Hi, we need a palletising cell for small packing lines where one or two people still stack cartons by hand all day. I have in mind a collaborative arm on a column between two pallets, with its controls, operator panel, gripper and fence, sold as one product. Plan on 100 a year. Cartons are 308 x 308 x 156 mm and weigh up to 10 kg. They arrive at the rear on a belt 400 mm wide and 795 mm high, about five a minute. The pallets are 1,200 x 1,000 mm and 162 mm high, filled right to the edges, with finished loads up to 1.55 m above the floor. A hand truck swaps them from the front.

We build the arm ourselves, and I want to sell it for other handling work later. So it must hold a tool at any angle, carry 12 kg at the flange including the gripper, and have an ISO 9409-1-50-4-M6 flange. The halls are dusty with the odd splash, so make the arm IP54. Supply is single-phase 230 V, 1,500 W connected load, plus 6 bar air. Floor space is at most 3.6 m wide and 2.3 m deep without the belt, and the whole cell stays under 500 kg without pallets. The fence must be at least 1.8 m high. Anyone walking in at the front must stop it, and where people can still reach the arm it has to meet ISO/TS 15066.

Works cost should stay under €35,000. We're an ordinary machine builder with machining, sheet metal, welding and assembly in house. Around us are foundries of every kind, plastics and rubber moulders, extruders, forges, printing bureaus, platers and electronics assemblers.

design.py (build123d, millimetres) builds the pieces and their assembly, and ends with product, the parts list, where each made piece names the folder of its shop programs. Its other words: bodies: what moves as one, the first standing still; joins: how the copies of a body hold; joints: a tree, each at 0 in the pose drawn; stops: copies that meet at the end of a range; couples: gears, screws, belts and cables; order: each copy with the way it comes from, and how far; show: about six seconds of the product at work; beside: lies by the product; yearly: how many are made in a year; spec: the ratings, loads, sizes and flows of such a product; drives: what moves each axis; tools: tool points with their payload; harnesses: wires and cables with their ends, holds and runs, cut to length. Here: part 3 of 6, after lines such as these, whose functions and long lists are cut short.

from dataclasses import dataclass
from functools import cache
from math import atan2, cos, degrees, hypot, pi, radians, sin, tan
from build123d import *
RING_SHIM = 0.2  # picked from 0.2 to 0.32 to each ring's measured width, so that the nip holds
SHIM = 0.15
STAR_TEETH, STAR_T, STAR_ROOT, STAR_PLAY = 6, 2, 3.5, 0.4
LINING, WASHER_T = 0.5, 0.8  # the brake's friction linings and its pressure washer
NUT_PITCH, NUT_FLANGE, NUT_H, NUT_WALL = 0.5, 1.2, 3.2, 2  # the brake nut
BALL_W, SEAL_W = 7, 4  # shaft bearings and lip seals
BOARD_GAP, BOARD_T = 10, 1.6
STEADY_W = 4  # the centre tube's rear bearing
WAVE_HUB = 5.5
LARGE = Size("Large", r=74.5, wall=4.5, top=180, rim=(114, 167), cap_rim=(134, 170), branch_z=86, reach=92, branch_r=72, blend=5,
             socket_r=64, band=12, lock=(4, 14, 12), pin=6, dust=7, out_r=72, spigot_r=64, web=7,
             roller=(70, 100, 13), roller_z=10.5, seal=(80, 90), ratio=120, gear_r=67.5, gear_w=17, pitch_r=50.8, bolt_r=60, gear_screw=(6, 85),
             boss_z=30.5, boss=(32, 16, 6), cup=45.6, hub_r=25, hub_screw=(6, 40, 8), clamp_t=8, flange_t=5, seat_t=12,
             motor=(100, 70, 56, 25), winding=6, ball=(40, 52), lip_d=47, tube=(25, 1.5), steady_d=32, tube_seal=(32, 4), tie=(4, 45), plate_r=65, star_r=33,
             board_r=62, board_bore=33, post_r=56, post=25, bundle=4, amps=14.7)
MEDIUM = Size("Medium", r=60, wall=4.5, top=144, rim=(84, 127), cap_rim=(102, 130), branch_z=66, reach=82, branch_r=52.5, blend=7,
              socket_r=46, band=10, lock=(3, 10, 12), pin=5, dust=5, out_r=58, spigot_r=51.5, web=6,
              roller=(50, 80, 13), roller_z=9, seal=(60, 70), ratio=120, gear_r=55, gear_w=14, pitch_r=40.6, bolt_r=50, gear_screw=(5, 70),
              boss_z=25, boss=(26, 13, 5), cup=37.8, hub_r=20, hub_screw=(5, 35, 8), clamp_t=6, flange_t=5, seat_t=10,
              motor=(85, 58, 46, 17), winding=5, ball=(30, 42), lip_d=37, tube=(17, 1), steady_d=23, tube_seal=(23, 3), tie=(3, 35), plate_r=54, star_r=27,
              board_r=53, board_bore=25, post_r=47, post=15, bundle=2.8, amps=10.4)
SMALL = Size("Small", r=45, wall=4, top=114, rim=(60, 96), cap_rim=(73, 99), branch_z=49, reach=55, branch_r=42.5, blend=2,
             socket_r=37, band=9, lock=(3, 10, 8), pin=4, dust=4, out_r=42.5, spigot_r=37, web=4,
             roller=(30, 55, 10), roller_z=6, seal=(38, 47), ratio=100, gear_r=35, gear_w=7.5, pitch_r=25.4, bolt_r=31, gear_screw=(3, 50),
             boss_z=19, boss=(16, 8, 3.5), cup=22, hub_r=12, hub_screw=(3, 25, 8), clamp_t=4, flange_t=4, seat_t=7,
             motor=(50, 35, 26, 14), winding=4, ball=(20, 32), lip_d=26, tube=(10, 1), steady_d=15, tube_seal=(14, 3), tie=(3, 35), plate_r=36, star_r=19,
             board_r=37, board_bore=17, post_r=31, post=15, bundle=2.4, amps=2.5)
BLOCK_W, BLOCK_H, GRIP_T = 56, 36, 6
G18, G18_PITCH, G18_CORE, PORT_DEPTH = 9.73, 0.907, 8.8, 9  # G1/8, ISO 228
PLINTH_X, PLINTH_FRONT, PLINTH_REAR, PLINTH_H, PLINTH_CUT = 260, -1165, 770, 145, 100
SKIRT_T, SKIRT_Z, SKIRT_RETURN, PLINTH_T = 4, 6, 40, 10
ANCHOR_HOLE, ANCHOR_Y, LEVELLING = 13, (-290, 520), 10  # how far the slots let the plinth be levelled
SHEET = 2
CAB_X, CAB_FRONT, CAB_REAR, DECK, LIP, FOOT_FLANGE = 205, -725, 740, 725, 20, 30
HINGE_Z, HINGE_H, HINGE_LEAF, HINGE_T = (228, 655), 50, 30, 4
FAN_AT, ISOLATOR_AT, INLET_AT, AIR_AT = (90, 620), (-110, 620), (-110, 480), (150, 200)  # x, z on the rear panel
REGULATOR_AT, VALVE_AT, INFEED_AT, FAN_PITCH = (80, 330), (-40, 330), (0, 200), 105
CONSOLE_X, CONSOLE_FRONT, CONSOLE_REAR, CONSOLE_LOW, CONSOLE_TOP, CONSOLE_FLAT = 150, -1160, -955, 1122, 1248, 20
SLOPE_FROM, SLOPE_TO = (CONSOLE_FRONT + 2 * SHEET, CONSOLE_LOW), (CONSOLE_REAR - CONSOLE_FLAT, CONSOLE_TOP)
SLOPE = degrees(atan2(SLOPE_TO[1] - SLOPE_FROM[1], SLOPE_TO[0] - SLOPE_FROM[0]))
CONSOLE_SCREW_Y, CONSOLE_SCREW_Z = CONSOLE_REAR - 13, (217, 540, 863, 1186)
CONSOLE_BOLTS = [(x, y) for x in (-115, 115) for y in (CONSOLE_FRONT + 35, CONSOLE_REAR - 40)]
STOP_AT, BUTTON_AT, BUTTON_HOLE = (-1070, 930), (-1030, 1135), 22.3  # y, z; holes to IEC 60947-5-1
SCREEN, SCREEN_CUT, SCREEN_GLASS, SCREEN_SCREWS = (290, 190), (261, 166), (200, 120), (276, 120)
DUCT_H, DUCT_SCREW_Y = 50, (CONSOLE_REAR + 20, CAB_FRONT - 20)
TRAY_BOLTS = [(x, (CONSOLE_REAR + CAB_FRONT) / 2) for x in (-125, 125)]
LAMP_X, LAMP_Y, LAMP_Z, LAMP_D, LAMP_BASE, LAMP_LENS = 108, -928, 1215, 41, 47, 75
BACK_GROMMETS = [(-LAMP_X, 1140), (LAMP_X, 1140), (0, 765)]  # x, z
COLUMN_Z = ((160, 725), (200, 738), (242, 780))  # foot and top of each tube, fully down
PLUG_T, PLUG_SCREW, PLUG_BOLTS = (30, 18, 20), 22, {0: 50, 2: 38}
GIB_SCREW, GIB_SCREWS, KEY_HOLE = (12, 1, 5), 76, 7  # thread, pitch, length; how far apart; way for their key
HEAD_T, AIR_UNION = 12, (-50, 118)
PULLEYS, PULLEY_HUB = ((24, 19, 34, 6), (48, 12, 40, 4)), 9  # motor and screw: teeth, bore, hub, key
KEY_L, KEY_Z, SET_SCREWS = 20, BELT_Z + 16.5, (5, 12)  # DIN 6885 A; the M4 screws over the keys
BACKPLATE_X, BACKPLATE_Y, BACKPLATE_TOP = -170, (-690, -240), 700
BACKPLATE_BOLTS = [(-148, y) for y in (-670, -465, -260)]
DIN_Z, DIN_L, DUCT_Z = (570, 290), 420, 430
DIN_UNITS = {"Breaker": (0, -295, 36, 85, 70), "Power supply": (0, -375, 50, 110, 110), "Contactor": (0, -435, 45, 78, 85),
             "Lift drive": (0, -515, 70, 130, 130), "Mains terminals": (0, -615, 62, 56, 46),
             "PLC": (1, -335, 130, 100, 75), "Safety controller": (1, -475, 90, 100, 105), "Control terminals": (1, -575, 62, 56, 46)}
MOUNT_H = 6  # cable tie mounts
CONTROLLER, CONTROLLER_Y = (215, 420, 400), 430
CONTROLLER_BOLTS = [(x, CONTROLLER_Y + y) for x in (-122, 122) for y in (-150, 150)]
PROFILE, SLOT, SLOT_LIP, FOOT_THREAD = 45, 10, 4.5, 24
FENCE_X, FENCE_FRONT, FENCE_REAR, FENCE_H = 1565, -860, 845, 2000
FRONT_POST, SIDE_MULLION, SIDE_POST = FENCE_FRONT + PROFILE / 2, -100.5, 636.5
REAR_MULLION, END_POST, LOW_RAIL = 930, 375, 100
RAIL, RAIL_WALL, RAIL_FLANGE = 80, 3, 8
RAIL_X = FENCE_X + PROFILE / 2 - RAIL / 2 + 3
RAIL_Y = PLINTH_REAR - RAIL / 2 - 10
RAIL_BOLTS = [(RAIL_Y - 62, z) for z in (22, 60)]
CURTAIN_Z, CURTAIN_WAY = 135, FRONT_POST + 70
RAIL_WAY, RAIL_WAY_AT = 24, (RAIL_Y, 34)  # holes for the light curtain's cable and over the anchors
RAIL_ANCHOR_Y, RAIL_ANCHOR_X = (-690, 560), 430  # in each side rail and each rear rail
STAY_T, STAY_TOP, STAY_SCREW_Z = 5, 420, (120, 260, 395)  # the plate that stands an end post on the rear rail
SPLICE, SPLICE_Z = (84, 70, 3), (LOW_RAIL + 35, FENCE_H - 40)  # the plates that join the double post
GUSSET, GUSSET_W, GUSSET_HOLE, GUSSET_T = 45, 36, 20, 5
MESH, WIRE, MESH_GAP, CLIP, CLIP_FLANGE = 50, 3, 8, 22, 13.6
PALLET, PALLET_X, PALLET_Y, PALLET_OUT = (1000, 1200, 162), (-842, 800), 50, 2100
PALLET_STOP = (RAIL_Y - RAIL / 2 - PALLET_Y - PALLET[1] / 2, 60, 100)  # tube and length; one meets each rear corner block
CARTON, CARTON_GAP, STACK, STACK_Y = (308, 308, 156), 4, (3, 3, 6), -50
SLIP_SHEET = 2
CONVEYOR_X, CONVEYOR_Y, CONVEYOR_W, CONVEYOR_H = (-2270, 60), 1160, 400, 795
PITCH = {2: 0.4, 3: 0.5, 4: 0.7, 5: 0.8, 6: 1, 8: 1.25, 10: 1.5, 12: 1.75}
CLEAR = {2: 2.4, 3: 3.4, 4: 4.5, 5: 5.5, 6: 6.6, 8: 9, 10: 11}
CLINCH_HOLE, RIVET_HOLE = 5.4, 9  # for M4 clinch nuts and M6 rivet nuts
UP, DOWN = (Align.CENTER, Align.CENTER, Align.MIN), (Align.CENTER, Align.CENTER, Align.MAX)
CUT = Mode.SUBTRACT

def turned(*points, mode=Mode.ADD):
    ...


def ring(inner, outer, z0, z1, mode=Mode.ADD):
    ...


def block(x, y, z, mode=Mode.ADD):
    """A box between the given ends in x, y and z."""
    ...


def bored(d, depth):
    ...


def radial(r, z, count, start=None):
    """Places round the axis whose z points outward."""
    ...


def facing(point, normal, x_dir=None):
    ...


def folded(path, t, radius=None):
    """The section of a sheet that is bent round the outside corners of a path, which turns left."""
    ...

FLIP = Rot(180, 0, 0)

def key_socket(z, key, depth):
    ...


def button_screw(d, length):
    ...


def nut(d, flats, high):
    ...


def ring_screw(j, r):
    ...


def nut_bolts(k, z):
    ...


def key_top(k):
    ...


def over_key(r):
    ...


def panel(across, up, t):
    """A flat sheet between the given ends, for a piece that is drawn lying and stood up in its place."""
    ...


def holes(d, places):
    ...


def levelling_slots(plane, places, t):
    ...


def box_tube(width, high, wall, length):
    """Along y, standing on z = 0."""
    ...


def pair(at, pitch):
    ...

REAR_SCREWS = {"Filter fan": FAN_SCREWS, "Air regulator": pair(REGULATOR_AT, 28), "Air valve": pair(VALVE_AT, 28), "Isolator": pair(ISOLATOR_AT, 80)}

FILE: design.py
def make_hinge_door_leaf():
    with BuildPart() as p:
        block((0.5 - HINGE_T, 0.5), (6.5, HINGE_T + HINGE_LEAF), (-HINGE_H / 2, HINGE_H / 2))
        block((0.5 - HINGE_T, 0.5), (0, 6.5), (-HINGE_H / 4, HINGE_H / 4))
        Cylinder(5, HINGE_H / 2)
        Hole(2.05)
        with Locations(*[facing((0, HINGE_T + 18, z), (1, 0, 0)) for z in (-14, 14)]):
            Hole(CLEAR[4] / 2)
    return p.part


def panel_unit(head, high, depth, bore=0):
    """What goes through a 22.3 hole and takes an M22 nut; z = 0 is the panel's face."""
    with BuildPart() as p:
        turned((bore / 2, -depth), (11, -depth, 1), (11, 0), (head / 2, 0), (head / 2, high, 1.5), (bore / 2, high))
    return p.part


def make_lock_housing():
    return panel_unit(28, 4, 9, bore=12.1)


def make_lock_cam():
    """The tongue points to +x and reaches behind the side frame."""
    with BuildPart() as p:
        turned((0, -12), (8, -12), (8, -9), (6, -9), (6, 3), (0, 3))
        block((0, 22), (-8, 8), (-12, -9.2))
        block((19, 34), (-8, 8), (-12, -4.6))
        key_socket(3, 6, 4)
    return p.part


# ================================================================ console
CONSOLE_FACE = Pos(0, (SLOPE_FROM[0] + SLOPE_TO[0]) / 2, (SLOPE_FROM[1] + SLOPE_TO[1]) / 2) * Rot(SLOPE, 0, 0)


def console_side(side, y, z):
    return facing((side * CONSOLE_X, y, z), (side, 0, 0))


BACK_SCREWS = [console_side(side, CONSOLE_SCREW_Y, z) for side in (-1, 1) for z in CONSOLE_SCREW_Z]
DUCT_SCREWS = [console_side(side, y, PLINTH_H + DUCT_H / 2) for side in (-1, 1) for y in DUCT_SCREW_Y]


def make_console_shell():
    section = folded([(-CONSOLE_X, CONSOLE_REAR), (-CONSOLE_X, CONSOLE_FRONT), (CONSOLE_X, CONSOLE_FRONT), (CONSOLE_X, CONSOLE_REAR)], SHEET)
    with BuildPart() as p:
        extrude(Plane.XY.offset(PLINTH_H) * section, CONSOLE_TOP - PLINTH_H, dir=(0, 0, 1))
        with BuildSketch(Plane.YZ):
            Polygon((CONSOLE_FRONT - 1, CONSOLE_LOW), SLOPE_FROM, SLOPE_TO, (CONSOLE_FRONT - 1, CONSOLE_TOP), align=None)
        extrude(amount=CONSOLE_X + 1, both=True, mode=CUT)
        with Locations(*BACK_SCREWS):
            bored(CLEAR[4], SHEET)
        with Locations(console_side(1, *STOP_AT), console_side(1, *BUTTON_AT), console_side(-1, *BUTTON_AT)):
            bored(BUTTON_HOLE, SHEET)
    return p.part


def make_console_top():
    lower = (SLOPE_FROM[0] - SHEET, SLOPE_FROM[1] - SHEET * tan(radians(SLOPE)))
    half = CONSOLE_X - SHEET
    with BuildPart() as p:
        extrude(Plane.YZ * folded([(CONSOLE_REAR, CONSOLE_TOP), SLOPE_TO, lower], SHEET), half, both=True)
        with BuildSketch(Plane(CONSOLE_FACE)):
            Rectangle(*SCREEN_CUT)
            with GridLocations(*SCREEN_SCREWS, 2, 2):
                Circle(CLEAR[4] / 2)
            with Locations(*pair((0, -hypot(SLOPE_TO[0] - SLOPE_FROM[0], SLOPE_TO[1] - SLOPE_FROM[1]) / 2 - 2), 2 * half)):
                Rectangle(2 * SHEET, 4)  # clears the shell's bends
        extrude(amount=-SHEET, mode=CUT)
    return p.part


def make_console_foot():
    with BuildPart() as p:
        panel((SHEET - CONSOLE_X, CONSOLE_X - SHEET), (CONSOLE_FRONT + SHEET, CONSOLE_REAR), SKIRT_T)
        fillet(p.edges().filter_by(Axis.Z), 3)
        holes(CLEAR[8], CONSOLE_BOLTS)
    return p.part


def make_console_back():
    x = CONSOLE_X - SHEET
    section = folded([(x, CONSOLE_REAR - 22), (x, CONSOLE_REAR), (-x, CONSOLE_REAR), (-x, CONSOLE_REAR - 22)], SHEET)
    with BuildPart() as p:
        extrude(Plane.XY.offset(PLINTH_H + DUCT_H) * section, CONSOLE_TOP - PLINTH_H - DUCT_H - 4.5, dir=(0, 0, 1))
        with Locations(*BACK_SCREWS):
            bored(CLINCH_HOLE, 2 * SHEET)
        with Locations(*[facing((x, CONSOLE_REAR, z), (0, 1, 0)) for x, z in BACK_GROMMETS]):
            bored(13, SHEET)
    return p.part


def make_lamp_shelf():
    section = folded([(LAMP_Y + 24, LAMP_Z), (CONSOLE_REAR, LAMP_Z), (CONSOLE_REAR, LAMP_Z - 30)], SHEET)
    with BuildPart() as p:
        extrude(Plane.YZ * section, LAMP_X + 25, both=True)
        with Locations((-LAMP_X, LAMP_Y, LAMP_Z), (LAMP_X, LAMP_Y, LAMP_Z)):
            bored(BUTTON_HOLE, SHEET)
    return p.part


def make_duct_cover():
    top = PLINTH_H + DUCT_H
    section = folded([(CONSOLE_X, PLINTH_H), (CONSOLE_X, top), (-CONSOLE_X, top), (-CONSOLE_X, PLINTH_H)], SHEET)
    with BuildPart() as p:
        extrude(Plane.XZ.offset(-CONSOLE_REAR - 0.5) * section, CAB_FRONT - CONSOLE_REAR - 1, dir=(0, 1, 0))
        with Locations(*DUCT_SCREWS):
            bored(CLEAR[4], SHEET)
    return p.part


def make_duct_tray():
    x, top = CONSOLE_X - SHEET, PLINTH_H + DUCT_H - 10
    section = folded([(-x, top), (-x, PLINTH_H), (x, PLINTH_H), (x, top)], SHEET)
    with BuildPart() as p:
        extrude(Plane.XZ.offset(-CONSOLE_REAR - 2) * section, CAB_FRONT - CONSOLE_REAR - 4, dir=(0, 1, 0))
        with Locations(*DUCT_SCREWS):
            bored(CLINCH_HOLE, 2 * SHEET)
        with Locations(*[(x, y, PLINTH_H + SHEET) for x, y in TRAY_BOLTS]):
            bored(7, SHEET)
    return p.part


def make_touch_panel():
    with BuildPart() as p:
        with BuildSketch():
            RectangleRounded(*SCREEN, 4)
        extrude(amount=7)
        Box(SCREEN_CUT[0] - 1, SCREEN_CUT[1] - 1, 40, align=DOWN)
        with Locations((0, 6, 7)):
            Box(SCREEN_GLASS[0] + 3, SCREEN_GLASS[1] + 3, 1.5, align=DOWN, mode=CUT)
        with Locations((0, -74, 7)):
            with GridLocations(44, 0, 3, 1):
                ring(5, 7, -0.4, 0, CUT)  # function keys
        with GridLocations(*SCREEN_SCREWS, 2, 2):
            Cylinder(2, 5.5, align=UP, mode=CUT)
    return p.part


def make_touch_glass():
    with BuildPart() as p:
        Box(*SCREEN_GLASS, 1, align=UP)
    return p.part


def make_stop_guard():
    with BuildPart() as p:
        turned((0, -45), (11, -45, 1), (11, 0), (36, 0), (36, 8), (33, 26, 1), (29, 26), (29, 12), (0, 12))
        block((-6, 6), (-36, 36), (12, 21), CUT)  # windows for a padlock
    return p.part


def make_stop_mushroom():
    with BuildPart() as p:
        turned((0, 12), (12, 12), (12, 22), (27, 22), (27, 32, 2), (14, 36), (0, 37))
    return p.part


def make_button_body():
    return panel_unit(30, 8, 40)


def make_start_lens():
    with BuildPart() as p:
        turned((0, 0), (11, 0), (11, 3, 1), (0, 3))
    return p.part


def make_reset_lens():
    return make_start_lens()


def make_lamp_base():
    return panel_unit(LAMP_D, LAMP_BASE, 14)


def make_lamp_lens():
    r, half = LAMP_D / 2, LAMP_LENS / 2 - 3
    with BuildPart() as p:
        turned((0, 0), (r, 0), (r, half - 1), (r - 1, half), (r, half + 1), (r, 2 * half - 1), (r - 1, 2 * half), (r, 2 * half + 1), (r, LAMP_LENS, 1.5), (0, LAMP_LENS))
    return p.part


# ================================================================ control gear and air parts
BACKPLATE_MID = sum(BACKPLATE_Y) / 2
BACKPLATE_HOLES = [(BACKPLATE_MID + side * (DIN_L / 2 - 10), z) for z in (*DIN_Z, DUCT_Z) for side in (-1, 1)]
EARTH_AT = (-660, 670)


def on_backplate(y, z):
    """x runs along the rails, y up, z out of the plate."""
    return facing((BACKPLATE_X + SHEET, y, z), (1, 0, 0), (0, 1, 0))


def make_backplate():
    section = folded([(BACKPLATE_X + 20, BACKPLATE_TOP), (BACKPLATE_X, BACKPLATE_TOP), (BACKPLATE_X, PLINTH_H), (BACKPLATE_X + 36, PLINTH_H)], SHEET)
    with BuildPart() as p:
        extrude(Plane.XZ.offset(-BACKPLATE_Y[0]) * section, BACKPLATE_Y[1] - BACKPLATE_Y[0], dir=(0, 1, 0))
        with Locations(*[on_backplate(*at) for at in (*BACKPLATE_HOLES, EARTH_AT)]):
            bored(CLINCH_HOLE, SHEET)
        with Locations(*[(x, y, PLINTH_H + SHEET) for x, y in BACKPLATE_BOLTS]):
            bored(7, SHEET)
    return p.part


def make_din_rail():
    """EN 60715, 35 x 7.5."""
    with BuildPart() as p:
        with BuildSketch(Plane.YZ):
            Polygon((0, 0), (13.5, 0), (13.5, 6.5), (17.5, 6.5), (17.5, 7.5), (12.5, 7.5), (12.5, 1), (0, 1), align=None)
            mirror(about=Plane.YZ)
        extrude(amount=DIN_L / 2, both=True)
        holes(CLEAR[4], pair((0, 0), DIN_L - 20))
    return p.part


def make_wiring_duct():
    with BuildPart() as p:
        Box(DIN_L, 40, 40, align=UP)
        with Locations((0, 0, 1)):
            Box(DIN_L, 37, 40, align=UP, mode=CUT)
        with Locations((0, 0, 10)):
            with GridLocations(20, 0, 20, 1):
                Box(12, 40, 40, align=UP, mode=CUT)
        holes(CLEAR[4], pair((0, 0), DIN_L - 20))
    return p.part


def make_tie_mount():
    """The cable lies along x on its bridge."""
    with BuildPart() as p:
        Box(28, 28, 2, align=UP)
        Box(12, 8, MOUNT_H, align=UP)
        block((-3, 3), (-4, 4), (2, 4.2), CUT)
    return p.part


def make_tie_lug():
    """Welded on edge; the cable lies along x on its bridge."""
    with BuildPart() as p:
        block((-14, 14), (-SHEET / 2, SHEET / 2), (0, MOUNT_H))
        fillet(p.edges().filter_by(Axis.Y).group_by(Axis.Z)[-1], 3)
        block((-4, 4), (-SHEET, SHEET), (0, 2.5), CUT)
    return p.part


def make_link_lug():
    return make_tie_lug()


def rail_unit(name):
    """A case that clips on the rail, stepped at top and bottom for its terminals."""
    width, high, depth = DIN_UNITS[name][2:]
    with BuildPart() as p:
        block((-width / 2, width / 2), (-high / 2, high / 2), (4, depth - 14))
        block((-width / 2, width / 2), (16 - high / 2, high / 2 - 16), (depth - 14, depth))
        block((-width, width), (-17.5, 17.5), (6.5, 7.5), CUT)
        block((-width, width), (-17, 17), (4, 6.5), CUT)
    return p.part


def make_breaker():
    return rail_unit("Breaker")


def make_power_supply():
    return rail_unit("Power supply")


def make_contactor():
    return rail_unit("Contactor")


def make_lift_drive():
    return rail_unit("Lift drive")


def make_mains_terminals():
    return rail_unit("Mains terminals")


def make_plc():
    return rail_unit("PLC")


def make_safety_controller():
    return rail_unit("Safety controller")


def make_control_terminals():
    return rail_unit("Control terminals")


def make_arm_controller():
    width, length, high = CONTROLLER
    with BuildPart() as p:
        Box(width, length, high, align=UP)
        fillet(p.edges().filter_by(Axis.Y).group_by(Axis.Z)[-1], 8)
        Box(width + 50, length - 60, 2, align=UP)
        holes(7, [(x, y - CONTROLLER_Y) for x, y in CONTROLLER_BOLTS])
        with Locations(facing((width / 2, 0, high / 2), (1, 0, 0), (0, 1, 0))):
            with GridLocations(180, 16, 2, 8):
                Box(120, 6, 2, align=DOWN, mode=CUT)
    return p.part


def rear_unit(name, at, size):
    """A case that is screwed to the rear panel; z points away from it."""
    with BuildPart() as p:
        Box(*size, align=UP)
        fillet(p.edges().filter_by(Axis.Z), 3)
        with Locations(*[(x - at[0], z - at[1]) for x, z in REAR_SCREWS[name]]):
            Cylinder(2, 10, align=UP, mode=CUT)
    return p.part


def make_filter_fan():
    with BuildPart() as p:
        add(rear_unit("Filter fan", FAN_AT, (120, 120, 38)))
        ring(22, 56, 0, 38, CUT)
        with PolarLocations(39, 7):
            with Locations(Pos(0, 0, 19) * Rot(50, 0, 0)):
                Box(38, 24, 1.5)
    return p.part


def make_air_regulator():
    with BuildPart() as p:
        add(rear_unit("Air regulator", REGULATOR_AT, (42, 42, 44)))
        with Locations(facing((0, -95, 23), (0, 1, 0))):
            Cylinder(17, 155, align=UP)
        ring(0, 14, 44, 56)  # gauge
        block((21, 61), (-18, 18), (3, 43))  # dump valve
        block((36, 46), (18, 40), (6, 40))
    return p.part


def make_air_valve():
    with BuildPart() as p:
        add(rear_unit("Air valve", VALVE_AT, (44, 30, 44)))
        block((-11, 11), (15, 55), (8, 36))
    return p.part


def make_isolator():
    return rear_unit("Isolator", ISOLATOR_AT, (92, 60, 60))


def make_isolator_knob():
    with BuildPart() as p:
        turned((0, -SHEET), (11, -SHEET), (11, 0), (32, 0), (32, 12, 2), (0, 12))
        Box(12, 58, 32, align=UP)
    return p.part


def make_mains_inlet():
    return panel_unit(34, 16, 24)


def make_infeed_socket():
    with BuildPart() as p:
        turned((0, -10), (6, -10), (6, 0), (8.5, 0), (8.5, 3), (7, 3), (7, 13, 0.5), (0, 13))
    return p.part


def make_curtain_socket():
    return make_infeed_socket()


def air_union(thread):
    with BuildPart() as p:
        add(nut(4, 16, 5))
        ring(2, 6, -thread, 0)
        ring(2, 6, 5, 14)
    return p.part


def make_air_inlet():
    return air_union(16)


def make_air_union():
    return air_union(HEAD_T + 6)


# ================================================================ fence
def profile_section():
    """45 x 45 with four slots of 10 and a core hole for M8."""
    half = PROFILE / 2
    with BuildSketch() as s:
        Rectangle(PROFILE, PROFILE)
        chamfer(s.vertices(), 2)
        with PolarLocations(half, 4):
            Polygon((1, SLOT / 2), (-SLOT_LIP, SLOT / 2), (-SLOT_LIP, 10.2), (-10, 10.2), (-15, 5.2), (-15, -5.2), (-10, -10.2), (-SLOT_LIP, -10.2),
                    (-SLOT_LIP, -SLOT / 2), (1, -SLOT / 2), align=None, mode=CUT)
        with GridLocations(32.5, 32.5, 2, 2):
            Rectangle(7, 7, mode=CUT)
        Circle(3.4, mode=CUT)
    return s.sketch


def profile(length, foot=False):
    with BuildPart() as p:
        extrude(profile_section(), length)
        if foot:
            Cylinder(4, FOOT_THREAD, align=UP, mode=CUT)
    return p.part


def make_fence_post():
    return profile(FENCE_H - RAIL, foot=True)


def make_side_mullion():
    return profile(FENCE_H - RAIL - PROFILE, foot=True)


def make_rear_mullion():
    return profile(FENCE_H - LOW_RAIL - 2 * PROFILE)


def make_side_beam():
    return profile(SIDE_POST - FRONT_POST - PROFILE)


def make_short_beam():
    return profile(FENCE_REAR - SIDE_POST - 2 * PROFILE)


def make_rear_beam():
    return profile(FENCE_X - END_POST - PROFILE)


def make_post_cap():
    with BuildPart() as p:
        Box(PROFILE, PROFILE, 3, align=UP)
        chamfer(p.edges().filter_by(Axis.Z), 2)
        Cylinder(3.2, 10, align=DOWN)
        for z in (-8, -5.5, -3):
            ring(0, 3.45, z, z + 1.5)  # the ribs, as pressed in
    return p.part


# The clear width and height of each kind of bay
BAYS = {"Side mesh": (SIDE_MULLION - FRONT_POST - PROFILE, FENCE_H - RAIL - PROFILE),
        "Short mesh": (FENCE_REAR - SIDE_POST - 2 * PROFILE, FENCE_H - LOW_RAIL - 2 * PROFILE),
        "Outer mesh": (FENCE_X - REAR_MULLION - PROFILE, FENCE_H - LOW_RAIL - 2 * PROFILE),
        "Inner mesh": (REAR_MULLION - END_POST - PROFILE, FENCE_H - LOW_RAIL - 2 * PROFILE)}


def mesh_cells(clear):
    """The mesh's size, number of cells and pitch across a clear span."""
    size = clear - 2 * MESH_GAP
    return size, round(size / MESH), (size - WIRE) / round(size / MESH)


def mesh(name):
    """Welded mesh about its middle, with a cell snipped out at each corner. The wires are square and lie in one plane"""
    (width, across, dx), (high, up, dy) = map(mesh_cells, BAYS[name])
    cells = [Pos((i - (across - 1) / 2) * dx, (k - (up - 1) / 2) * dy) * Wire.make_rect(dx - WIRE, dy - WIRE)
             for i in range(across) for k in range(up) if not (i in (0, across - 1) and k in (0, up - 1))]
    with BuildPart() as p:
        with BuildSketch(mode=Mode.PRIVATE) as rim:
            Rectangle(width - 2 * dx, high)
            Rectangle(width, high - 2 * dy)
        extrude(Pos(0, 0, -WIRE / 2) * Face(rim.face().outer_wire(), cells), WIRE, dir=(0, 0, 1), clean=False)
    return p.part


def make_side_mesh():
    return mesh("Side mesh")


def make_short_mesh():
    return mesh("Short mesh")


def make_outer_mesh():
    return mesh("Outer mesh")


def make_inner_mesh():
    return mesh("Inner mesh")


def hammer_head(length, z):
    """Lies across a slot that runs along x; it turns in one way, up to a stop."""
    with BuildSketch(Plane.XY.offset(z)) as plan:
        Rectangle(9.8, length)
        fillet([corner for corner in plan.vertices() if corner.X * corner.Y > 0], 4.85)
    return plan.sketch


CLIP_SCREW = facing((0, WIRE / 2, MESH_GAP + CLIP_FLANGE / 2), (0, 1, 0))


def make_mesh_clip():
    """Its head locks behind a slot's lips. The mesh's edge wire hooks in its groove, which the screw's flange shuts."""
    with BuildPart() as p:
        block((-13, 13), (-10, WIRE / 2), (0, CLIP))
        chamfer(p.edges().filter_by(Axis.Y).group_by(Axis.Z)[-1], 4)
        block((-13, 13), (-WIRE / 2, WIRE / 2), (MESH_GAP, MESH_GAP + WIRE), CUT)
        extrude(hammer_head(9.8, 0), -SLOT_LIP)
        extrude(hammer_head(19.5, -SLOT_LIP), -5.4)
        with Locations(CLIP_SCREW):
            Hole(3)
    return p.part


def make_clip_screw():
    with BuildPart() as p:
        add(button_screw(6, 10))
        ring(3, CLIP_FLANGE / 2, 0, 1.2)
    return p.part


SPLICE_HOLES = [(x * PROFILE / 2, y * 20) for x in (-1, 1) for y in (-1, 1)]


def make_joining_plate():
    with BuildPart() as p:
        with BuildSketch():
            RectangleRounded(*SPLICE[:2], 5)
        extrude(amount=SPLICE[2])
        holes(CLEAR[6], SPLICE_HOLES)
    return p.part


def make_post_stay():
    toe, heel = RAIL_Y - RAIL / 2 + 2 * RAIL_WALL, FENCE_REAR + PROFILE / 2 - 2
    with BuildPart() as p:
        with BuildSketch():
            Polygon((toe, RAIL), (heel, RAIL), (heel, STAY_TOP), (heel - PROFILE, STAY_TOP), (toe, RAIL + 30), align=None)
        extrude(amount=STAY_T)
        fillet(p.edges().filter_by(Axis.Z).group_by(Axis.Y)[-1], 5)
        holes(CLEAR[6], [(FENCE_REAR, z) for z in STAY_SCREW_Z])
    return p.part

GUSSET_SEATS = [facing((GUSSET_HOLE, GUSSET_T, 0), (0, 1, 0), (1, 0, 0)), facing((GUSSET_T, GUSSET_HOLE, 0), (1, 0, 0), (0, 1, 0))]


def make_gusset():
    with BuildPart() as p:
        with BuildSketch():
            Polygon((0, 0), (GUSSET, 0), (GUSSET, GUSSET_T), (GUSSET_T, GUSSET), (0, GUSSET), align=None)
        extrude(amount=GUSSET_W / 2, both=True)
        for seat in GUSSET_SEATS:
            with Locations(seat):
                Box(13, 14, GUSSET, align=UP, mode=CUT)
                bored(CLEAR[6], GUSSET_T)
    return p.part


def make_hammer_nut():
    """Its shoulders bear under the slot's lips at z = 0; the slot runs along x."""
    with BuildPart() as p:
        extrude(hammer_head(19.5, 0), -5.4)
        extrude(hammer_head(9.8, 0), 2.5)
        Hole(3)
    return p.part


def make_slot_cover():
    with BuildPart() as p:
        with BuildSketch():
            Polygon((1.5, 0), (1.5, 7), (0, 7), (0, 4.9), (-SLOT_LIP, 4.9), (-SLOT_LIP, 5.5), (-7, 4.6), (-7, 3.8), (0, 3.8), (0, 0), align=None)
            mirror(about=Plane.XZ)
        extrude(amount=FENCE_H - RAIL)
    return p.part


def make_light_curtain():
    with BuildPart() as p:
        block((0, 8), (-7, 7), (0, FENCE_H - CURTAIN_Z))
        block((-SLOT_LIP, 0), (-SLOT / 2, SLOT / 2), (0, FENCE_H - CURTAIN_Z))
    return p.part


RAIL_FRONT = FENCE_FRONT + RAIL_WALL
FLOOR_GUSSETS = (FRONT_POST, SIDE_MULLION, SIDE_POST, SIDE_POST + PROFILE)


def rail_places(side, inset):
    """On the rail's top, so far inward of each post's axis."""
    return [Pos(side * (FENCE_X - inset - RAIL_X), y - RAIL_FRONT, RAIL) for y in FLOOR_GUSSETS]


def rivet_places(side):
    return rail_places(side, PROFILE / 2 + GUSSET_HOLE)


def curtain_ways(side):
    """Down into the side rail, and across into the rear rail."""
    return [Pos(-side * 15, CURTAIN_WAY - RAIL_FRONT, RAIL), facing((side * (RAIL_WALL - RAIL / 2), RAIL_Y - RAIL_FRONT, RAIL / 2), (side, 0, 0))]


def rail_anchors(side):
    return [Pos(-side * 15, y - RAIL_FRONT) for y in RAIL_ANCHOR_Y]


REAR_ANCHOR = Pos(0, RAIL_ANCHOR_X - PLINTH_X - RAIL_FLANGE)


def anchor_ways(places):
    """An anchor goes down through the rail's top and clamps its floor."""
    for d, z in ((RAIL_WAY, RAIL), (ANCHOR_HOLE, RAIL_WALL)):
        with Locations(*[at * Pos(0, 0, z) for at in places]):
            bored(d, RAIL_WALL)


def side_rail(side):
    with BuildPart() as p:
        add(box_tube(RAIL, RAIL, RAIL_WALL, PLINTH_REAR - RAIL_FRONT))
        with Locations(*rivet_places(side)):
            bored(RIVET_HOLE, RAIL_WALL)
            Cone(RIVET_HOLE / 2, RIVET_HOLE / 2 + 0.5, 0.5, align=DOWN, mode=CUT)
        with Locations(*rail_places(side, 0)):
            bored(CLEAR[8], RAIL_WALL)
            with Locations((0, 0, RAIL_WALL - RAIL)):
                bored(16, RAIL_WALL)  # way of the screw into the post's core
        with Locations(*curtain_ways(side)):
            bored(RAIL_WAY, RAIL_WALL)
        anchor_ways(rail_anchors(side))
    return p.part


def make_left_floor_rail():
    return side_rail(-1)


def make_right_floor_rail():
    return side_rail(1)


def make_rear_floor_rail():
    with BuildPart() as p:
        add(box_tube(RAIL, RAIL, RAIL_WALL, RAIL_X - RAIL / 2 - PLINTH_X - RAIL_FLANGE))
        anchor_ways([REAR_ANCHOR])
    return p.part


def make_pallet_stop():
    return box_tube(*PALLET_STOP[:2], RAIL_WALL, PALLET_STOP[2])


def make_rail_cap():
    """Comes out of the side rail's rear end, where a hand leads the curtain's cable round the corner."""
    bore = RAIL - 2 * RAIL_WALL
    with BuildPart() as p:
        add(make_rail_end())
        for size, z, high in ((bore - 2, 0, 16), (bore + 0.06, -4, 2), (bore + 0.06, -11, 2)):  # the skirt and its ribs, as pressed in
            with BuildSketch(Plane.XY.offset(z)):
                RectangleRounded(size, size, RAIL_WALL)
                Rectangle(bore - 6, bore - 6, mode=CUT)
            extrude(amount=-high)
    return p.part


def make_rail_end():
    with BuildPart() as p:
        with BuildSketch():
            RectangleRounded(RAIL, RAIL, 2 * RAIL_WALL)
        extrude(amount=RAIL_WALL)
    return p.part


def make_rail_flange():
    with BuildPart() as p:
        panel((RAIL_Y - 80, PLINTH_REAR), (0, RAIL + 8), RAIL_FLANGE)
        fillet(p.edges().filter_by(Axis.Z), 3)
        levelling_slots(Plane.XY, RAIL_BOLTS, RAIL_FLANGE)
        holes(RAIL_WAY + 10, [RAIL_WAY_AT])
    return p.part


# ================================================================ what the cell works on
def pallet(boards_along):
    """A block pallet to ISO 6780, with a full base."""
    width, length, high = PALLET
    with BuildPart() as p:
        with GridLocations(width / 2 - 50, 0, 3, 1):
            Box(100, length, 22, align=UP)
        with GridLocations(0, length - 100, 1, 2):
            Box(width, 100, 22, align=UP)
        with GridLocations(width / 2 - 50, length / 2 - 70, 3, 3):
            Box(100, 140, high - 40, align=UP)
        with Locations((0, 0, high - 40)):
            with GridLocations(*((0, length / 2 - 70, 1, 3) if boards_along else (width / 2 - 50, 0, 3, 1))):
                Box(*((width, 140) if boards_along else (100, length)), 20, align=UP)
        with Locations((0, 0, high - 20)):
            with GridLocations(*(((width - 88) / 8, 0, 9, 1) if boards_along else (0, (length - 112) / 8, 1, 9))):
                Box(*((88, length) if boards_along else (width, 112)), 20, align=UP)
    return p.part


def make_blue_pallet():
    return pallet(boards_along=False)


def make_wooden_pallet():
    return pallet(boards_along=True)


def make_slip_sheet():
    with BuildPart() as p:
        Box(PALLET[0] - 10, PALLET[1] - 10, SLIP_SHEET, align=UP)
    return p.part


def make_carton():
    with BuildPart() as p:
        Box(*CARTON, align=UP)
        chamfer(p.edges(), 2.5)
        with Locations((0, 0, CARTON[2])):
            Box(2, CARTON[1], 2, mode=CUT)  # where the flaps meet
    return p.part


def make_infeed_conveyor():
    half = CONVEYOR_W / 2
    with BuildPart() as p:
        block(CONVEYOR_X, (-half, half), (CONVEYOR_H - 95, CONVEYOR_H))
        fillet(p.edges().filter_by(Axis.Y), 30)
        for x in (CONVEYOR_X[0] + 230, CONVEYOR_X[1] - 130):
            with Locations((x, 22 - half), (x, half - 22)):
                block((-22, 22), (-22, 22), (70, CONVEYOR_H - 95))
                Cylinder(8, 70, align=UP)
                Cylinder(40, 12, align=UP)
            for z in (200, 520):
                block((x - 20, x + 20), (44 - half, half - 44), (z, z + 40))
            with Locations((x, 12 - half, CONVEYOR_H), (x, half - 12, CONVEYOR_H)):
                Box(20, 10, 80, align=UP)
        for y in (12 - half, half - 12):
            block(CONVEYOR_X, (y - 8, y + 8), (CONVEYOR_H + 72, CONVEYOR_H + 102))
    return p.part


# ================================================================ the list of pieces
PIECES = {}
GRAPHITE, SILVER, CREAM, GREY = "#55524e paint", "#b4b6b6 paint", "#d9d7c5 paint", "#8d8f96 paint"
AL, AL_HARD, AL_CAST, AL_PROFILE = "aluminium 6061-T6", "aluminium 7075-T6", "aluminium A356", "aluminium 6063-T6"  # the castings are heat treated to T6
S235, DC01, ALLOY = "mild steel S235", "steel DC01", "alloy steel 42CrMo4"


def made(material, finish, *names, **more):
    for name in names:
        PIECES[name] = {"folder": name.lower().replace(" ", "_"), "material": material, "finish": finish, **more}


def bought(name, sold_as, material, finish, grams, **more):
    PIECES[name] = {"bought": sold_as, "material": material, "finish": finish, "grams": grams, **more}


def thread(d, length, places=(Pos(),), male=False, pitch=None):
    """Threads that run from each place along its z."""
    return [{"male": male, "d": d, "pitch": pitch or PITCH[d], "from": spot(at), "to": spot(at, 0, 0, length)} for at in places]


def spot(at, x=0, y=0, z=0):
    return [round(v, 4) for v in (at * Pos(x, y, z)).position]


def way(at, x=0, y=0, z=1):
    return [round(v, 6) for v in ((at * Pos(x, y, z)).position - at.position).normalized()]


def list_joint(j, gear, motor, spring, grams):
    n, g = j.name, iter(grams)
    made(AL_CAST, GRAPHITE, f"{n} housing")
    made("PC-ABS", GRAPHITE, f"{n} cap")
    made("rubber EPDM", "#c9c9c7 rubber", f"{n} gasket")
    made("rubber EPDM", "black rubber", f"{n} dust band", f"{n} seam band")
    made("stainless steel 304", "chrome", f"{n} trim ring", flexible=True)
    made(AL_HARD, "aluminium", f"{n} output flange", f"{n} retainer")
    made(AL, "aluminium", f"{n} carrier", f"{n} motor casing", f"{n} rear flange")
    made(ALLOY, "blackened steel", f"{n} hub", f"{n} clamp ring")
    made(ALLOY, "blackened steel", f"{n} rotor shaft", threads=thread(2 * j.end_r, NUT_H, [Pos(0, 0, j.nut_z)], male=True, pitch=NUT_PITCH))
    made(ALLOY, "blackened steel", f"{n} brake nut", threads=thread(2 * j.end_r, NUT_H, pitch=NUT_PITCH))
    made("stainless spring steel 301", "stainless steel", f"{n} brake washer")
    made("stainless steel 304", "stainless steel", f"{n} centre tube", f"{n} brake star")
    made("FR4", "green", f"{n} drive board")
    gear = f"strain wave reducer, {gear}, with hollow wave generator"
    bought(f"{n} circular spline", gear, "ductile iron", "grey steel", next(g))
    bought(f"{n} flexspline", gear, "alloy steel", "bright steel", next(g))
    bought(f"{n} wave generator", gear, "bearing steel", "bright steel", next(g), threads=thread(3, -4, radial(j.end_r + 4, -j.gear_w - WAVE_HUB / 2, 1, 0)))
    motor = f"frameless torque motor {j.motor[0]} x {j.motor[3]}, 48 V, {motor}"
    bought(f"{n} stator", motor, "laminated silicon steel", "copper", next(g))
    bought(f"{n} rotor", motor, "steel ring with neodymium magnets", "nickel", next(g))
    for side in ("outer", "inner"):
        bought(f"{n} roller {side}", "crossed roller bearing {} x {} x {}".format(*j.roller), "bearing steel", "ground steel", next(g))
        bought(f"{n} ball {side}", "thin section bearing {} x {} x {}, radial".format(*j.ball, BALL_W), "bearing steel", "ground steel", next(g))
        bought(f"{n} steady {side}", f"thin section bearing {j.tube[0]} x {j.steady_d} x {STEADY_W}, radial, sealed", "bearing steel", "ground steel", round(j.steady_d ** 2 / (200 if side == "outer" else 500), 1))
        bought(f"{n} {side} shim", f"shim ring {j.roller[side == 'outer']}, 4 wide, graded {RING_SHIM} to 0.32 in steps of 0.02", "spring steel", "bright steel", round(j.roller[side == "outer"] / 50, 1))
    bought(f"{n} tube seal", "rotary shaft seal {} x {} x {}, type G".format(j.tube[0], *j.tube_seal), "rubber NBR", "black rubber", round(j.tube[0] / 20, 1))
    bought(f"{n} brake lining", f"friction lining ring {2 * j.ring_r:g} x {j.ball[0] + STAR_PLAY:g} x {LINING}, dry, friction 0.35", "phenolic laminate", "brown plastic", round(j.ring_r / 40, 1))
    bought(f"{n} friction shim", f"diamond-coated friction shim {SHIM} thick for a bolt circle of {2 * j.hub_r}, friction 0.5", "spring steel", "grey steel", round(j.hub_r ** 2 / 300, 1))
    bought(f"{n} brake spring", f"nested wave spring washer for shaft {j.ball[0]}, free 4, {spring} N at 2.4", "spring steel", "blackened steel", j.ball[0] / 10)
    bought(f"{n} wire bush", f"nylon grommet bush for a bore of {j.tube[0] - 2 * j.tube[1]:g}", "PA6", "white plastic", round(0.016 * j.tube[0], 2))
    bought(f"{n} wire grip", f"split rubber grommet {j.tube[0] - 2 * j.tube[1]:g} x {j.bundle:g}", "rubber NBR", "black rubber", round(j.tube[0] ** 2 / 250, 1))
    bought(f"{n} output seal", "rotary shaft seal {} x {} x {}, type G".format(*j.seal, SEAL_W), "rubber NBR", "black rubber", 4)
    bought(f"{n} shaft seal", f"rotary shaft seal {j.ball[0]} x {j.lip_d} x {SEAL_W}, type G", "rubber NBR", "black rubber", 2)
    bought(f"{n} motor ring", f"magnetic encoder ring {2 * j.ring_r:g}, bore {2 * (j.end_r + NUT_WALL):g}", "steel", "dark grey steel", next(g))
    bought(f"{n} output ring", f"magnetic encoder ring {2 * j.ring_r:g}, bore {j.tube[0]}, absolute, on a set-screw hub", "steel", "dark grey steel", next(g),
           threads=thread(3, j.tube[0] / 2 - j.ring_r, ring_screw(j, j.ring_r)))


list_joint(LARGE, "high-torque cup component set 40, 120 to 1, 382 N m", "3.8 N m, 2000 rpm", 330, (720, 225, 430, 750, 250, 200, 20, 150, 13, 7, 58))
list_joint(MEDIUM, "high-torque cup component set 32, 120 to 1, 178 N m", "1.8 N m, 3000 rpm", 210, (420, 130, 250, 400, 120, 160, 15, 110, 10, 5, 40))
list_joint(SMALL, "short cup component set 20, 100 to 1, 32 N m", "0.42 N m, 3000 rpm", 70, (100, 45, 75, 115, 45, 85, 11, 35, 7, 4, 24))
bought("Sealing screw", "button head screw M3 x 8 with O-ring and nylon patch", "stainless steel", "black steel", 0.6, threads=thread(3, -8, male=True))
for part, mass in (("Brake solenoid", 8), ("Brake pin", 1)):
    bought(part, "spring-return brake pin solenoid 12 V 1.5 W, stroke 4", "steel", "zinc steel", mass)
for length in {BOARD_GAP, LARGE.post, MEDIUM.post, SMALL.post, 6}:
    bought(f"Standoff M3x{length}", f"hexagon standoff M3 x {length}, male and female", "steel", "zinc steel", 0.15 * length,
           threads=thread(3, -6, male=True) + thread(3, -min(7, length - 1), [Pos(0, 0, length)]))

made(AL_CAST, SILVER, "Base", "Elbow")
made(AL, GRAPHITE, "Upper arm flare", "Upper arm tube", "Upper arm end", "Forearm tube", "Forearm end")
made(AL, "aluminium", "Link lug")
made(AL, SILVER, "Tool housing")
made("acrylic", "#7fb4ff plastic", "Light ring")
made(AL_HARD, "aluminium", "Tool flange")
made("FR4", "green", "Tool board")
made("PA12", "white plastic", "Upper arm strap", "Forearm strap")
made("PA12", "dark grey plastic", "Shoulder guide", "Wrist guide", "Barrel guide", "Tie arm")
bought("Tool socket", "M8 panel socket, 4 poles, with leads", "brass", "nickel", 6, threads=thread(8, -6, male=True, pitch=1))
bought("Teach button", "push button M8, 24 V, with leads", "brass", "black plastic", 5, threads=thread(8, -6, male=True, pitch=1))
bought("Arm socket", "M23 angled receptacle, 6 poles, 48 V 20 A", "zinc", "nickel", 120, threads=thread(20, -10, male=True, pitch=1.5))

made(AL, "aluminium", "Gripper block", "Gripper plate")
made(AL_PROFILE, "aluminium", "Gripper beam")
CUP = "bell suction cup 42 mm, G1/8 male, 75 N at 0.6 bar of vacuum"  # four hold three times a carton of 10 kg
bought("Cup stem", CUP, "brass", "nickel", 14, threads=thread(G18, GRIP_T + 7, male=True, pitch=G18_PITCH))
bought("Suction cup", CUP, "polyurethane rubber", "#12a050 rubber", 8)
bought("Cup elbow", "push-in elbow G1/8 female, hose 6", "brass", "nickel", 24, threads=thread(G18, 8, pitch=G18_PITCH))
bought("Push fitting", "push-in fitting G1/8, hose 6", "brass", "nickel", 10, threads=thread(G18, -5, male=True, pitch=G18_PITCH))
for part, unit, stuff, look in (("Port plug", "screw plug G1/8 with seal", "brass", "nickel"), ("Ejector", "in-line vacuum ejector G1/8, 6 bar, 0.85 bar of vacuum, hose 6", "acetal", "#2f5fd0 plastic"),
                                ("Vacuum switch", "vacuum switch G1/8, 24 V, with M8 lead", "PBT", "grey plastic")):
    bought(part, unit, stuff, look, 7, threads=thread(G18, -7, male=True, pitch=G18_PITCH))

made(AL_PROFILE, "aluminium", "Outer tube", "Middle tube", "Inner tube")
made(AL, "aluminium", "Bearing block", "Middle plug", "Inner plug", "Head plug")
made(S235, SILVER, "Head plate", "Foot plate", "Motor plate", "Cable hanger")
made("acetal (POM)", "black plastic", "Glide pad")
made("stainless steel 304", "stainless steel", "Gib")
bought("Gib screw", "hollow lock screw M12 x 1 x 5, through hexagon 5, with nylon patch", "steel", "zinc steel", 3, threads=thread(GIB_SCREW[0], -GIB_SCREW[2], male=True, pitch=GIB_SCREW[1]))
made("ABS", "black plastic", "Deck collar")
made("PA12", "black plastic", "Stage collar")
bought("Slot liner", "rectangular brush grommet 100 x 50", "rubber EPDM", "black rubber", 14)
SCREW = "two-stage telescopic ball screw 16 x 5 and 32 x 5, stroke 2 x 300"
bought("Lift screw", SCREW, "alloy steel", "bright steel", 680, threads=thread(15, -7, [Pos(0, 0, COLUMN_Z[0][0])], male=True, pitch=1))
bought("Lower ball nut", SCREW, "alloy steel", "bright steel", 260, threads=thread(6, 9, nut_bolts(0, COLUMN_Z[1][0] + PLUG_T[1])))
bought("Hollow screw", SCREW, "alloy steel", "bright steel", 1180)
bought("Upper ball nut", SCREW, "alloy steel", "bright steel", 540, threads=thread(6, -10, nut_bolts(1, COLUMN_Z[2][0])))
for part, mass in (("Screw bearing inner", 14), ("Screw bearing outer", 31)):
    bought(part, "angular contact ball bearing 7202, 15 x 35 x 11", "bearing steel", "ground steel", mass)
for part, (teeth, bore, boss, key), top in zip(("Motor", "Screw"), PULLEYS, map(key_top, (0, 1))):
    bought(f"{part} pulley", f"timing pulley HTD 5M, {teeth} teeth, 15 mm belt, bore {bore}, keyway", "aluminium", "aluminium", teeth ** 2 / 10,
           threads=thread(4, top + 0.3 - boss / 2, over_key(boss / 2)))
    bought(f"{part} key", f"parallel key DIN6885 A {key} x {key} x {KEY_L}, steel C45", "steel C45", "bright steel", 0.15 * key ** 2)
bought("Bearing nut", "slotted bearing lock nut M15 x 1, self-locking", "steel", "blackened steel", 10, threads=thread(15, -5, pitch=1))
bought("Lift belt", "timing belt HTD 5M, 15 wide, 500 long", "rubber", "black rubber", 25)
for part, mass in (("Screw brake", 400), ("Screw brake disc", 50)):  # the loaded column turns back 0.75 N m
    bought(part, "flat spring-applied brake 24 V 12 W, 3 N m, with floating square hub and lead", "steel", "zinc steel", mass)
SERVO = "AC servo motor 230 V 750 W, 2.39 N m, 3000 rpm, with brake and absolute encoder"
bought("Lift motor", SERVO, "aluminium", "black paint", 3100)
bought("Lift motor shaft", SERVO, "steel", "bright steel", 160)

made(S235, GREY, "Plinth plate", "Nose skirt", "Side skirt", "Rear skirt", "Frame runner", "Frame crosspiece", "Foot pad", "Belt pan",
     "Left floor rail", "Right floor rail", "Rear floor rail", "Rail end", "Rail flange", "Anchor bracket", "Pallet stop", "Post stay")
made("HDPE", "grey plastic", "Pallet guide")
bought("Rail plug", "hole plug 24 for 3 mm plate", "PA6", "#8d8f96 plastic", 1.2)
bought("Rail cap", "ribbed insert for square tube 80 x 3", "LDPE", "#8d8f96 plastic", 28)
made(DC01, CREAM, "Hood", "Side frame", "Front panel", "Rear panel", "Door", "Side panel", "Stiffener",
     "Console shell", "Console top", "Console back", "Lamp shelf", "Duct cover", "Duct tray", "Tie lug")
made(S235, CREAM, "Console foot")
made("galvanised steel DX51D", "zinc steel", "Backplate")
bought("Plinth foot", "levelling foot M12 x 55, sole 58, with hexagon socket and nylon patch", "steel", "zinc steel", 210, threads=thread(12, 53, [Pos(0, 0, 22)], male=True))
bought("Post foot", "levelling foot M8 x 80, sole 60", "steel", "zinc steel", 150, threads=thread(8, 76, [Pos(0, 0, 22)], male=True))
bought("Pallet sensor", "diffuse photoelectric sensor M12, 24 V, with lead", "brass", "nickel", 30, threads=thread(12, -36, male=True, pitch=1))
for part in ("Hinge frame leaf", "Hinge door leaf"):
    bought(part, "corner hinge 50, die cast", "zinc", "black paint", 45)


def m22(length):
    return thread(22, -length, male=True, pitch=1.5)


bought("Lock housing", "quarter-turn cabinet lock M22", "zinc", "black paint", 30, threads=m22(9))
bought("Lock cam", "quarter-turn cabinet lock M22", "steel", "zinc steel", 25)
bought("Panel nut", "panel nut M22 x 1.5", "brass", "nickel", 6, threads=thread(22, 4, pitch=1.5))
bought("Union nut", "panel nut M12 x 1", "brass", "nickel", 3, threads=thread(12, 4, pitch=1))
SCREEN_PLACES = [Pos(x * SCREEN_SCREWS[0] / 2, y * SCREEN_SCREWS[1] / 2) for x in (-1, 1) for y in (-1, 1)]
bought("Touch panel", "touch panel 9 inch, 24 V 20 W", "PC-ABS", "black plastic", 1600, threads=thread(4, 5.5, SCREEN_PLACES))
bought("Touch glass", "touch panel 9 inch, 24 V 20 W", "glass", "#6f86e0 plastic", 60)
STOP = "emergency stop 22, twist release, 2 NC, 24 V, with guard collar and M12 socket"
bought("Stop guard", STOP, "PA6", "#f0b400 plastic", 70, threads=m22(45))
bought("Stop mushroom", STOP, "PA6", "#c0201a plastic", 20)
bought("Button body", "lit push button 22, 24 V, with M12 socket", "stainless steel", "chrome", 45, threads=m22(40))
bought("Start lens", "lit push button 22, 24 V, with M12 socket", "PC", "#2f8f55 plastic", 2)
bought("Reset lens", "lit push button 22, 24 V, with M12 socket", "PC", "#2848b0 plastic", 2)
bought("Lamp base", "signal lamp 40, red and green LED, 24 V 2 W", "PC", "light grey plastic", 70, threads=m22(14))
bought("Lamp lens", "signal lamp 40, red and green LED, 24 V 2 W", "PC", "#ff8f9a plastic", 60)
bought("Floor grommet", "rubber grommet 40 x 34 for 10 mm plate", "rubber", "black rubber", 8)
bought("Brake grommet", "rubber grommet 16 x 10 for 10 mm plate", "rubber", "black rubber", 3)
bought("Rail grommet", "rubber grommet 24 x 18 for 3 mm plate", "rubber", "black rubber", 3)
bought("Weld nut", "hexagon weld nut M8, DIN 929", S235, "grey steel", 5, threads=thread(8, 6.5))
bought("Rivet nut", "blind rivet nut M6, small countersunk head, sheet 0.5-3", "steel", "zinc steel", 3, threads=thread(6, -7.5, [Pos(0, 0, -4.5)]))
bought("Earth stud", "earthing weld stud M4 x 8 with flange 9, copper plated", S235, "copper", 1.2, threads=thread(4, 6, [Pos(0, 0, 2)], male=True))
bought("Earth nut", "serrated lock nut M4", "steel", "zinc steel", 0.8, threads=thread(4, 3.2))
for part in ("Infeed socket", "Curtain socket"):
    bought(part, "M12 panel socket, 4 poles, with lead" + " of 2 m" * (part == "Curtain socket"), "brass", "nickel", 15, threads=thread(12, -10, male=True, pitch=1))
bought("Grommet", "rubber grommet 13 x 8", "rubber", "black rubber", 1)
bought("Tie mount", "self-adhesive cable tie mount 28 x 28", "PA6", "white plastic", 2)
bought("DIN rail", "top-hat rail 35 x 7.5, 420 long", "steel", "zinc steel", 140)
bought("Wiring duct", "slotted wiring duct 40 x 40, 420 long", "PVC", "grey plastic", 70)
for part, unit, look, mass in (("Breaker", "circuit breaker 230 V C10, 2 poles", "white", 220),
                               ("Power supply", "rail power supply 230 V to 24 V 5 A, with fuse and current limit", "dark grey", 480),
                               ("Contactor", "safety contactor 230 V 9 A, coil 24 V, with mirror contact", "light grey", 300),
                               ("Lift drive", "servo drive 230 V 750 W with two-channel safe torque off, 24 V logic supply and brake output", "black", 1300),
                               ("Mains terminals", "terminal set 230 V 24 A, 20 ways, with earth terminals", "grey", 130),
                               ("PLC", "PLC 24 V, 16 inputs, 16 outputs on M23 and M8 sockets, 3 Ethernet ports", "black", 600),
                               ("Safety controller", "safety controller 24 V, two-channel, with monitored reset and two-pole brake output, M12 sockets", "#c0281e", 400), ("Control terminals", "terminal set 24 V, 12 ways", "#2f5fd0", 110)):
    bought(part, unit, "PA6", f"{look} plastic", mass)
bought("Arm controller", "robot controller 230 V, 48 V 1500 W out behind an electronic fuse of 10 A rms and 31 A for 3 s, with brake resistor and safety card", "steel", "dark grey paint", 14000)
for part, centre, unit, look, mass in (("Filter fan", FAN_AT, "filter fan 120, 24 V 5 W", "black plastic", 260),
                                       ("Air regulator", REGULATOR_AT, "filter regulator G1/4, 6 bar, with gauge, lockable dump valve and fittings", "light grey paint", 420),
                                       ("Air valve", VALVE_AT, "solenoid valve 3/2, normally open, 24 V 2 W, with fittings", "aluminium", 170),
                                       ("Isolator", ISOLATOR_AT, "rotary isolator switch 230 V 20 A", "black plastic", 180)):
    bought(part, unit, "PA6", look, mass, threads=thread(4, 10, [Pos(x - centre[0], z - centre[1]) for x, z in REAR_SCREWS[part]]))
bought("Isolator knob", "rotary isolator switch 230 V 20 A", "PA6", "#c0201a plastic", 50)
bought("Mains inlet", "locking mains inlet 230 V 16 A, M22", "PA6", "black plastic", 35, threads=m22(24))
bought("Air inlet", "push-in bulkhead union M12, hose 6", "brass", "nickel", 22, threads=thread(12, -16, male=True, pitch=1))
bought("Air union", "push-in bulkhead union M12, long, hose 6", "brass", "nickel", 24, threads=thread(12, -HEAD_T - 6, male=True, pitch=1))

made(AL_PROFILE, "aluminium", "Fence post", "Side mullion", "Rear mullion", "Side beam", "Short beam", "Rear beam")
made("PVC", "#e0c020 plastic", "Slot cover")
for part, (width, high) in BAYS.items():
    bought(part, f"welded wire mesh 50 x 50 x 3, cut to {width - 2 * MESH_GAP:g} x {high - 2 * MESH_GAP:g}", "steel", "black paint", round(width * high * 0.0022))
made(AL, "aluminium", "Joining plate")
bought("Mesh clip", "quarter-turn mesh clip for slot 10 and wire 3, die cast", "zinc", "zinc steel", 42, threads=thread(6, -10 - WIRE / 2, [CLIP_SCREW]))
bought("Clip screw", "flanged button head screw M6 x 10, ISO 7380-2", "steel", "zinc steel", 4, threads=thread(6, -10, male=True))
bought("Post cap", "end cap for profile 45, with ribbed peg", "PA6", "black plastic", 7)
bought("Gusset", "die-cast gusset 45 for slot 10", "aluminium", "black paint", 60)
bought("Hammer nut", "quarter-turn slot nut M6, low head 19.5 x 9.8 x 5.4", "mild steel", "zinc steel", 8, threads=thread(6, -7.9, [Pos(0, 0, 2.5)]))
# The beams that the duct and the touch panel's cable cut are blanked.
bought("Light curtain", "slim safety light curtain stick, 24 V, with fixed and floating blanking, slot clip and lead", "aluminium", "#e0c020 paint", 520)
bought("Blue pallet", "pallet 1200 x 1000", "pine", "#14285a paint", 25000, prop=True)
bought("Wooden pallet", "pallet 1200 x 1000, plain", "pine", "#6b4a28 paint", 25000, prop=True)
bought("Slip sheet", "slip sheet 1190 x 990", "card", "#c9a468 paint", 500, prop=True)
bought("Carton", "carton 308 x 308 x 156", "card", "#e6e4e6 paint", 300, prop=True)  # empty; a full one weighs up to 10 kg
bought("Infeed conveyor", "the packing line's belt conveyor", "aluminium", "aluminium", 45000, prop=True)


# ================================================================ where each copy stands, what holds it and when it goes on
PLACES, BODIES, JOINS, ORDER = {}, {"frame": []}, [], []
JOINTS, COUPLES, DRIVES, STOPS = [], [], [], []
WORLD = Pos()
ABOVE, BELOW = [0, 0, 1], [0, 0, -1]


def put(name, at=WORLD, body="frame"):
    PLACES.setdefault(name, []).append(at)
    copy = f"{name}-{len(PLACES[name])}"
    BODIES.setdefault(body, []).append(copy)
    return copy


def join(a, b, how):
    JOINS.append([a, b, how])
    return a


def step(copies, come_from=None, travel=60, **more):
    return {"put": [copies] if isinstance(copies, str) else copies, **({"from": come_from, "travel": travel} if come_from else {}), **more}


def group(name, steps, come_from=None, travel=60):
    """Built aside first; gives the step that puts it on."""
    ORDER.append({"group": name, "steps": steps})
    return step("@" + name, come_from, travel)


STANDARDS = {"Cap screw": "ISO4762", "Button screw": "ISO7380", "Countersunk screw": "ISO10642", "Set screw": "ISO4026"}


def screws(kind, d, length, places, body="frame", locked_in=None):
    """Screws whose heads bear at the places; those that come from one side make one step."""
    name, sides = f"{kind} M{d}x{length}", {}
    PIECES[name] = {"bought": f"{STANDARDS[kind]} M{d}x{length}"}
    for at in places:
        copy = put(name, at, body)
        if locked_in:
            join(copy, locked_in, "glue")  # medium thread locker, which a key undoes
        sides.setdefault(tuple(way(at)), []).append(copy)
    return [step(copies, list(side), length + 6) for side, copies in sides.items()]


def by_way_of(a_step, *moves):
    """The same step with several straight moves, from the place outward."""
    return {"put": a_step["put"], "path": [[round(v, 3) for v in move] for move in moves]}


def on(frame, places, turn=WORLD):
    return [frame * at * turn for at in places]


def hinge(name, base, moves, at, limits=None, **more):
    JOINTS.append({"name": name, "type": "hinge", "on": base, "moves": moves, "at": spot(at), "axis": way(at), **({"range": limits} if limits else {}), **more})


def slide(name, base, moves, at, axis, stroke, **more):
    JOINTS.append({"name": name, "type": "slide", "on": base, "moves": moves, "at": at, "axis": axis, "range": [0, stroke], **more})


MOUNTS, STUDS, EARTH_SCREW = {}, {}, []


def clinch_nuts(host, screw_places, depth, body="frame"):
    """Presses a nut into the far face of a sheet, so deep behind each screw's head."""
    sides = {}
    for at in on(WORLD, screw_places, Pos(0, 0, -depth) * FLIP):
        sides.setdefault(tuple(way(at)), []).append(join(put("Clinch nut", at, body), host, "press"))
    return [step(copies, list(side), 8) for side, copies in sides.items()]


def earth_studs(host, normal, points, body="frame"):
    """Stud welds, masked from the coat"""
    for name, point in points.items():
        at = facing(point, normal)
        STUDS[name] = join(put("Earth stud", at, body), host, "weld"), at, body
    return step([STUDS[name][0] for name in points], list(normal), 15)


def earth_nuts(*names):
    return [step(put("Earth nut", at * Pos(0, 0, 2), body), way(at), 10) for _, at, body in map(STUDS.get, names)]


def tie_mounts(host, normal, along, points, way_in=None):
    """Sticks mounts on a face, each under the name that the wiring knows it by."""
    for name, point in points.items():
        at = facing(point, normal, along)
        MOUNTS[name] = join(put("Tie mount", at), host, "glue"), at
    sticking = step([MOUNTS[name][0] for name in points], list(normal), 15)
    return by_way_of(sticking, Vector(normal) * 60, way_in) if way_in else sticking


def tie_lug(name, piece, host, at, body="frame"):
    MOUNTS[name] = join(put(piece, at, body), host, "weld"), at  # TIG tacks
    return step(MOUNTS[name][0], way(at), 15)


# ---------------------------------------------------------------- plinth
def upright_x(x):
    """Stands a lying panel up across x: its x is the product's y, its y the height."""
    return facing((x, 0, 0), (1, 0, 0), (0, 1, 0))


def upright_y(y):
    """Stands a lying panel up across y, facing the front."""
    return facing((0, y, 0), (0, -1, 0), (1, 0, 0))


def on_skirt(side, y, z):
    """x runs rearward, z outward."""
    return facing((side * PLINTH_X, y, z), (side, 0, 0), (0, 1, 0))
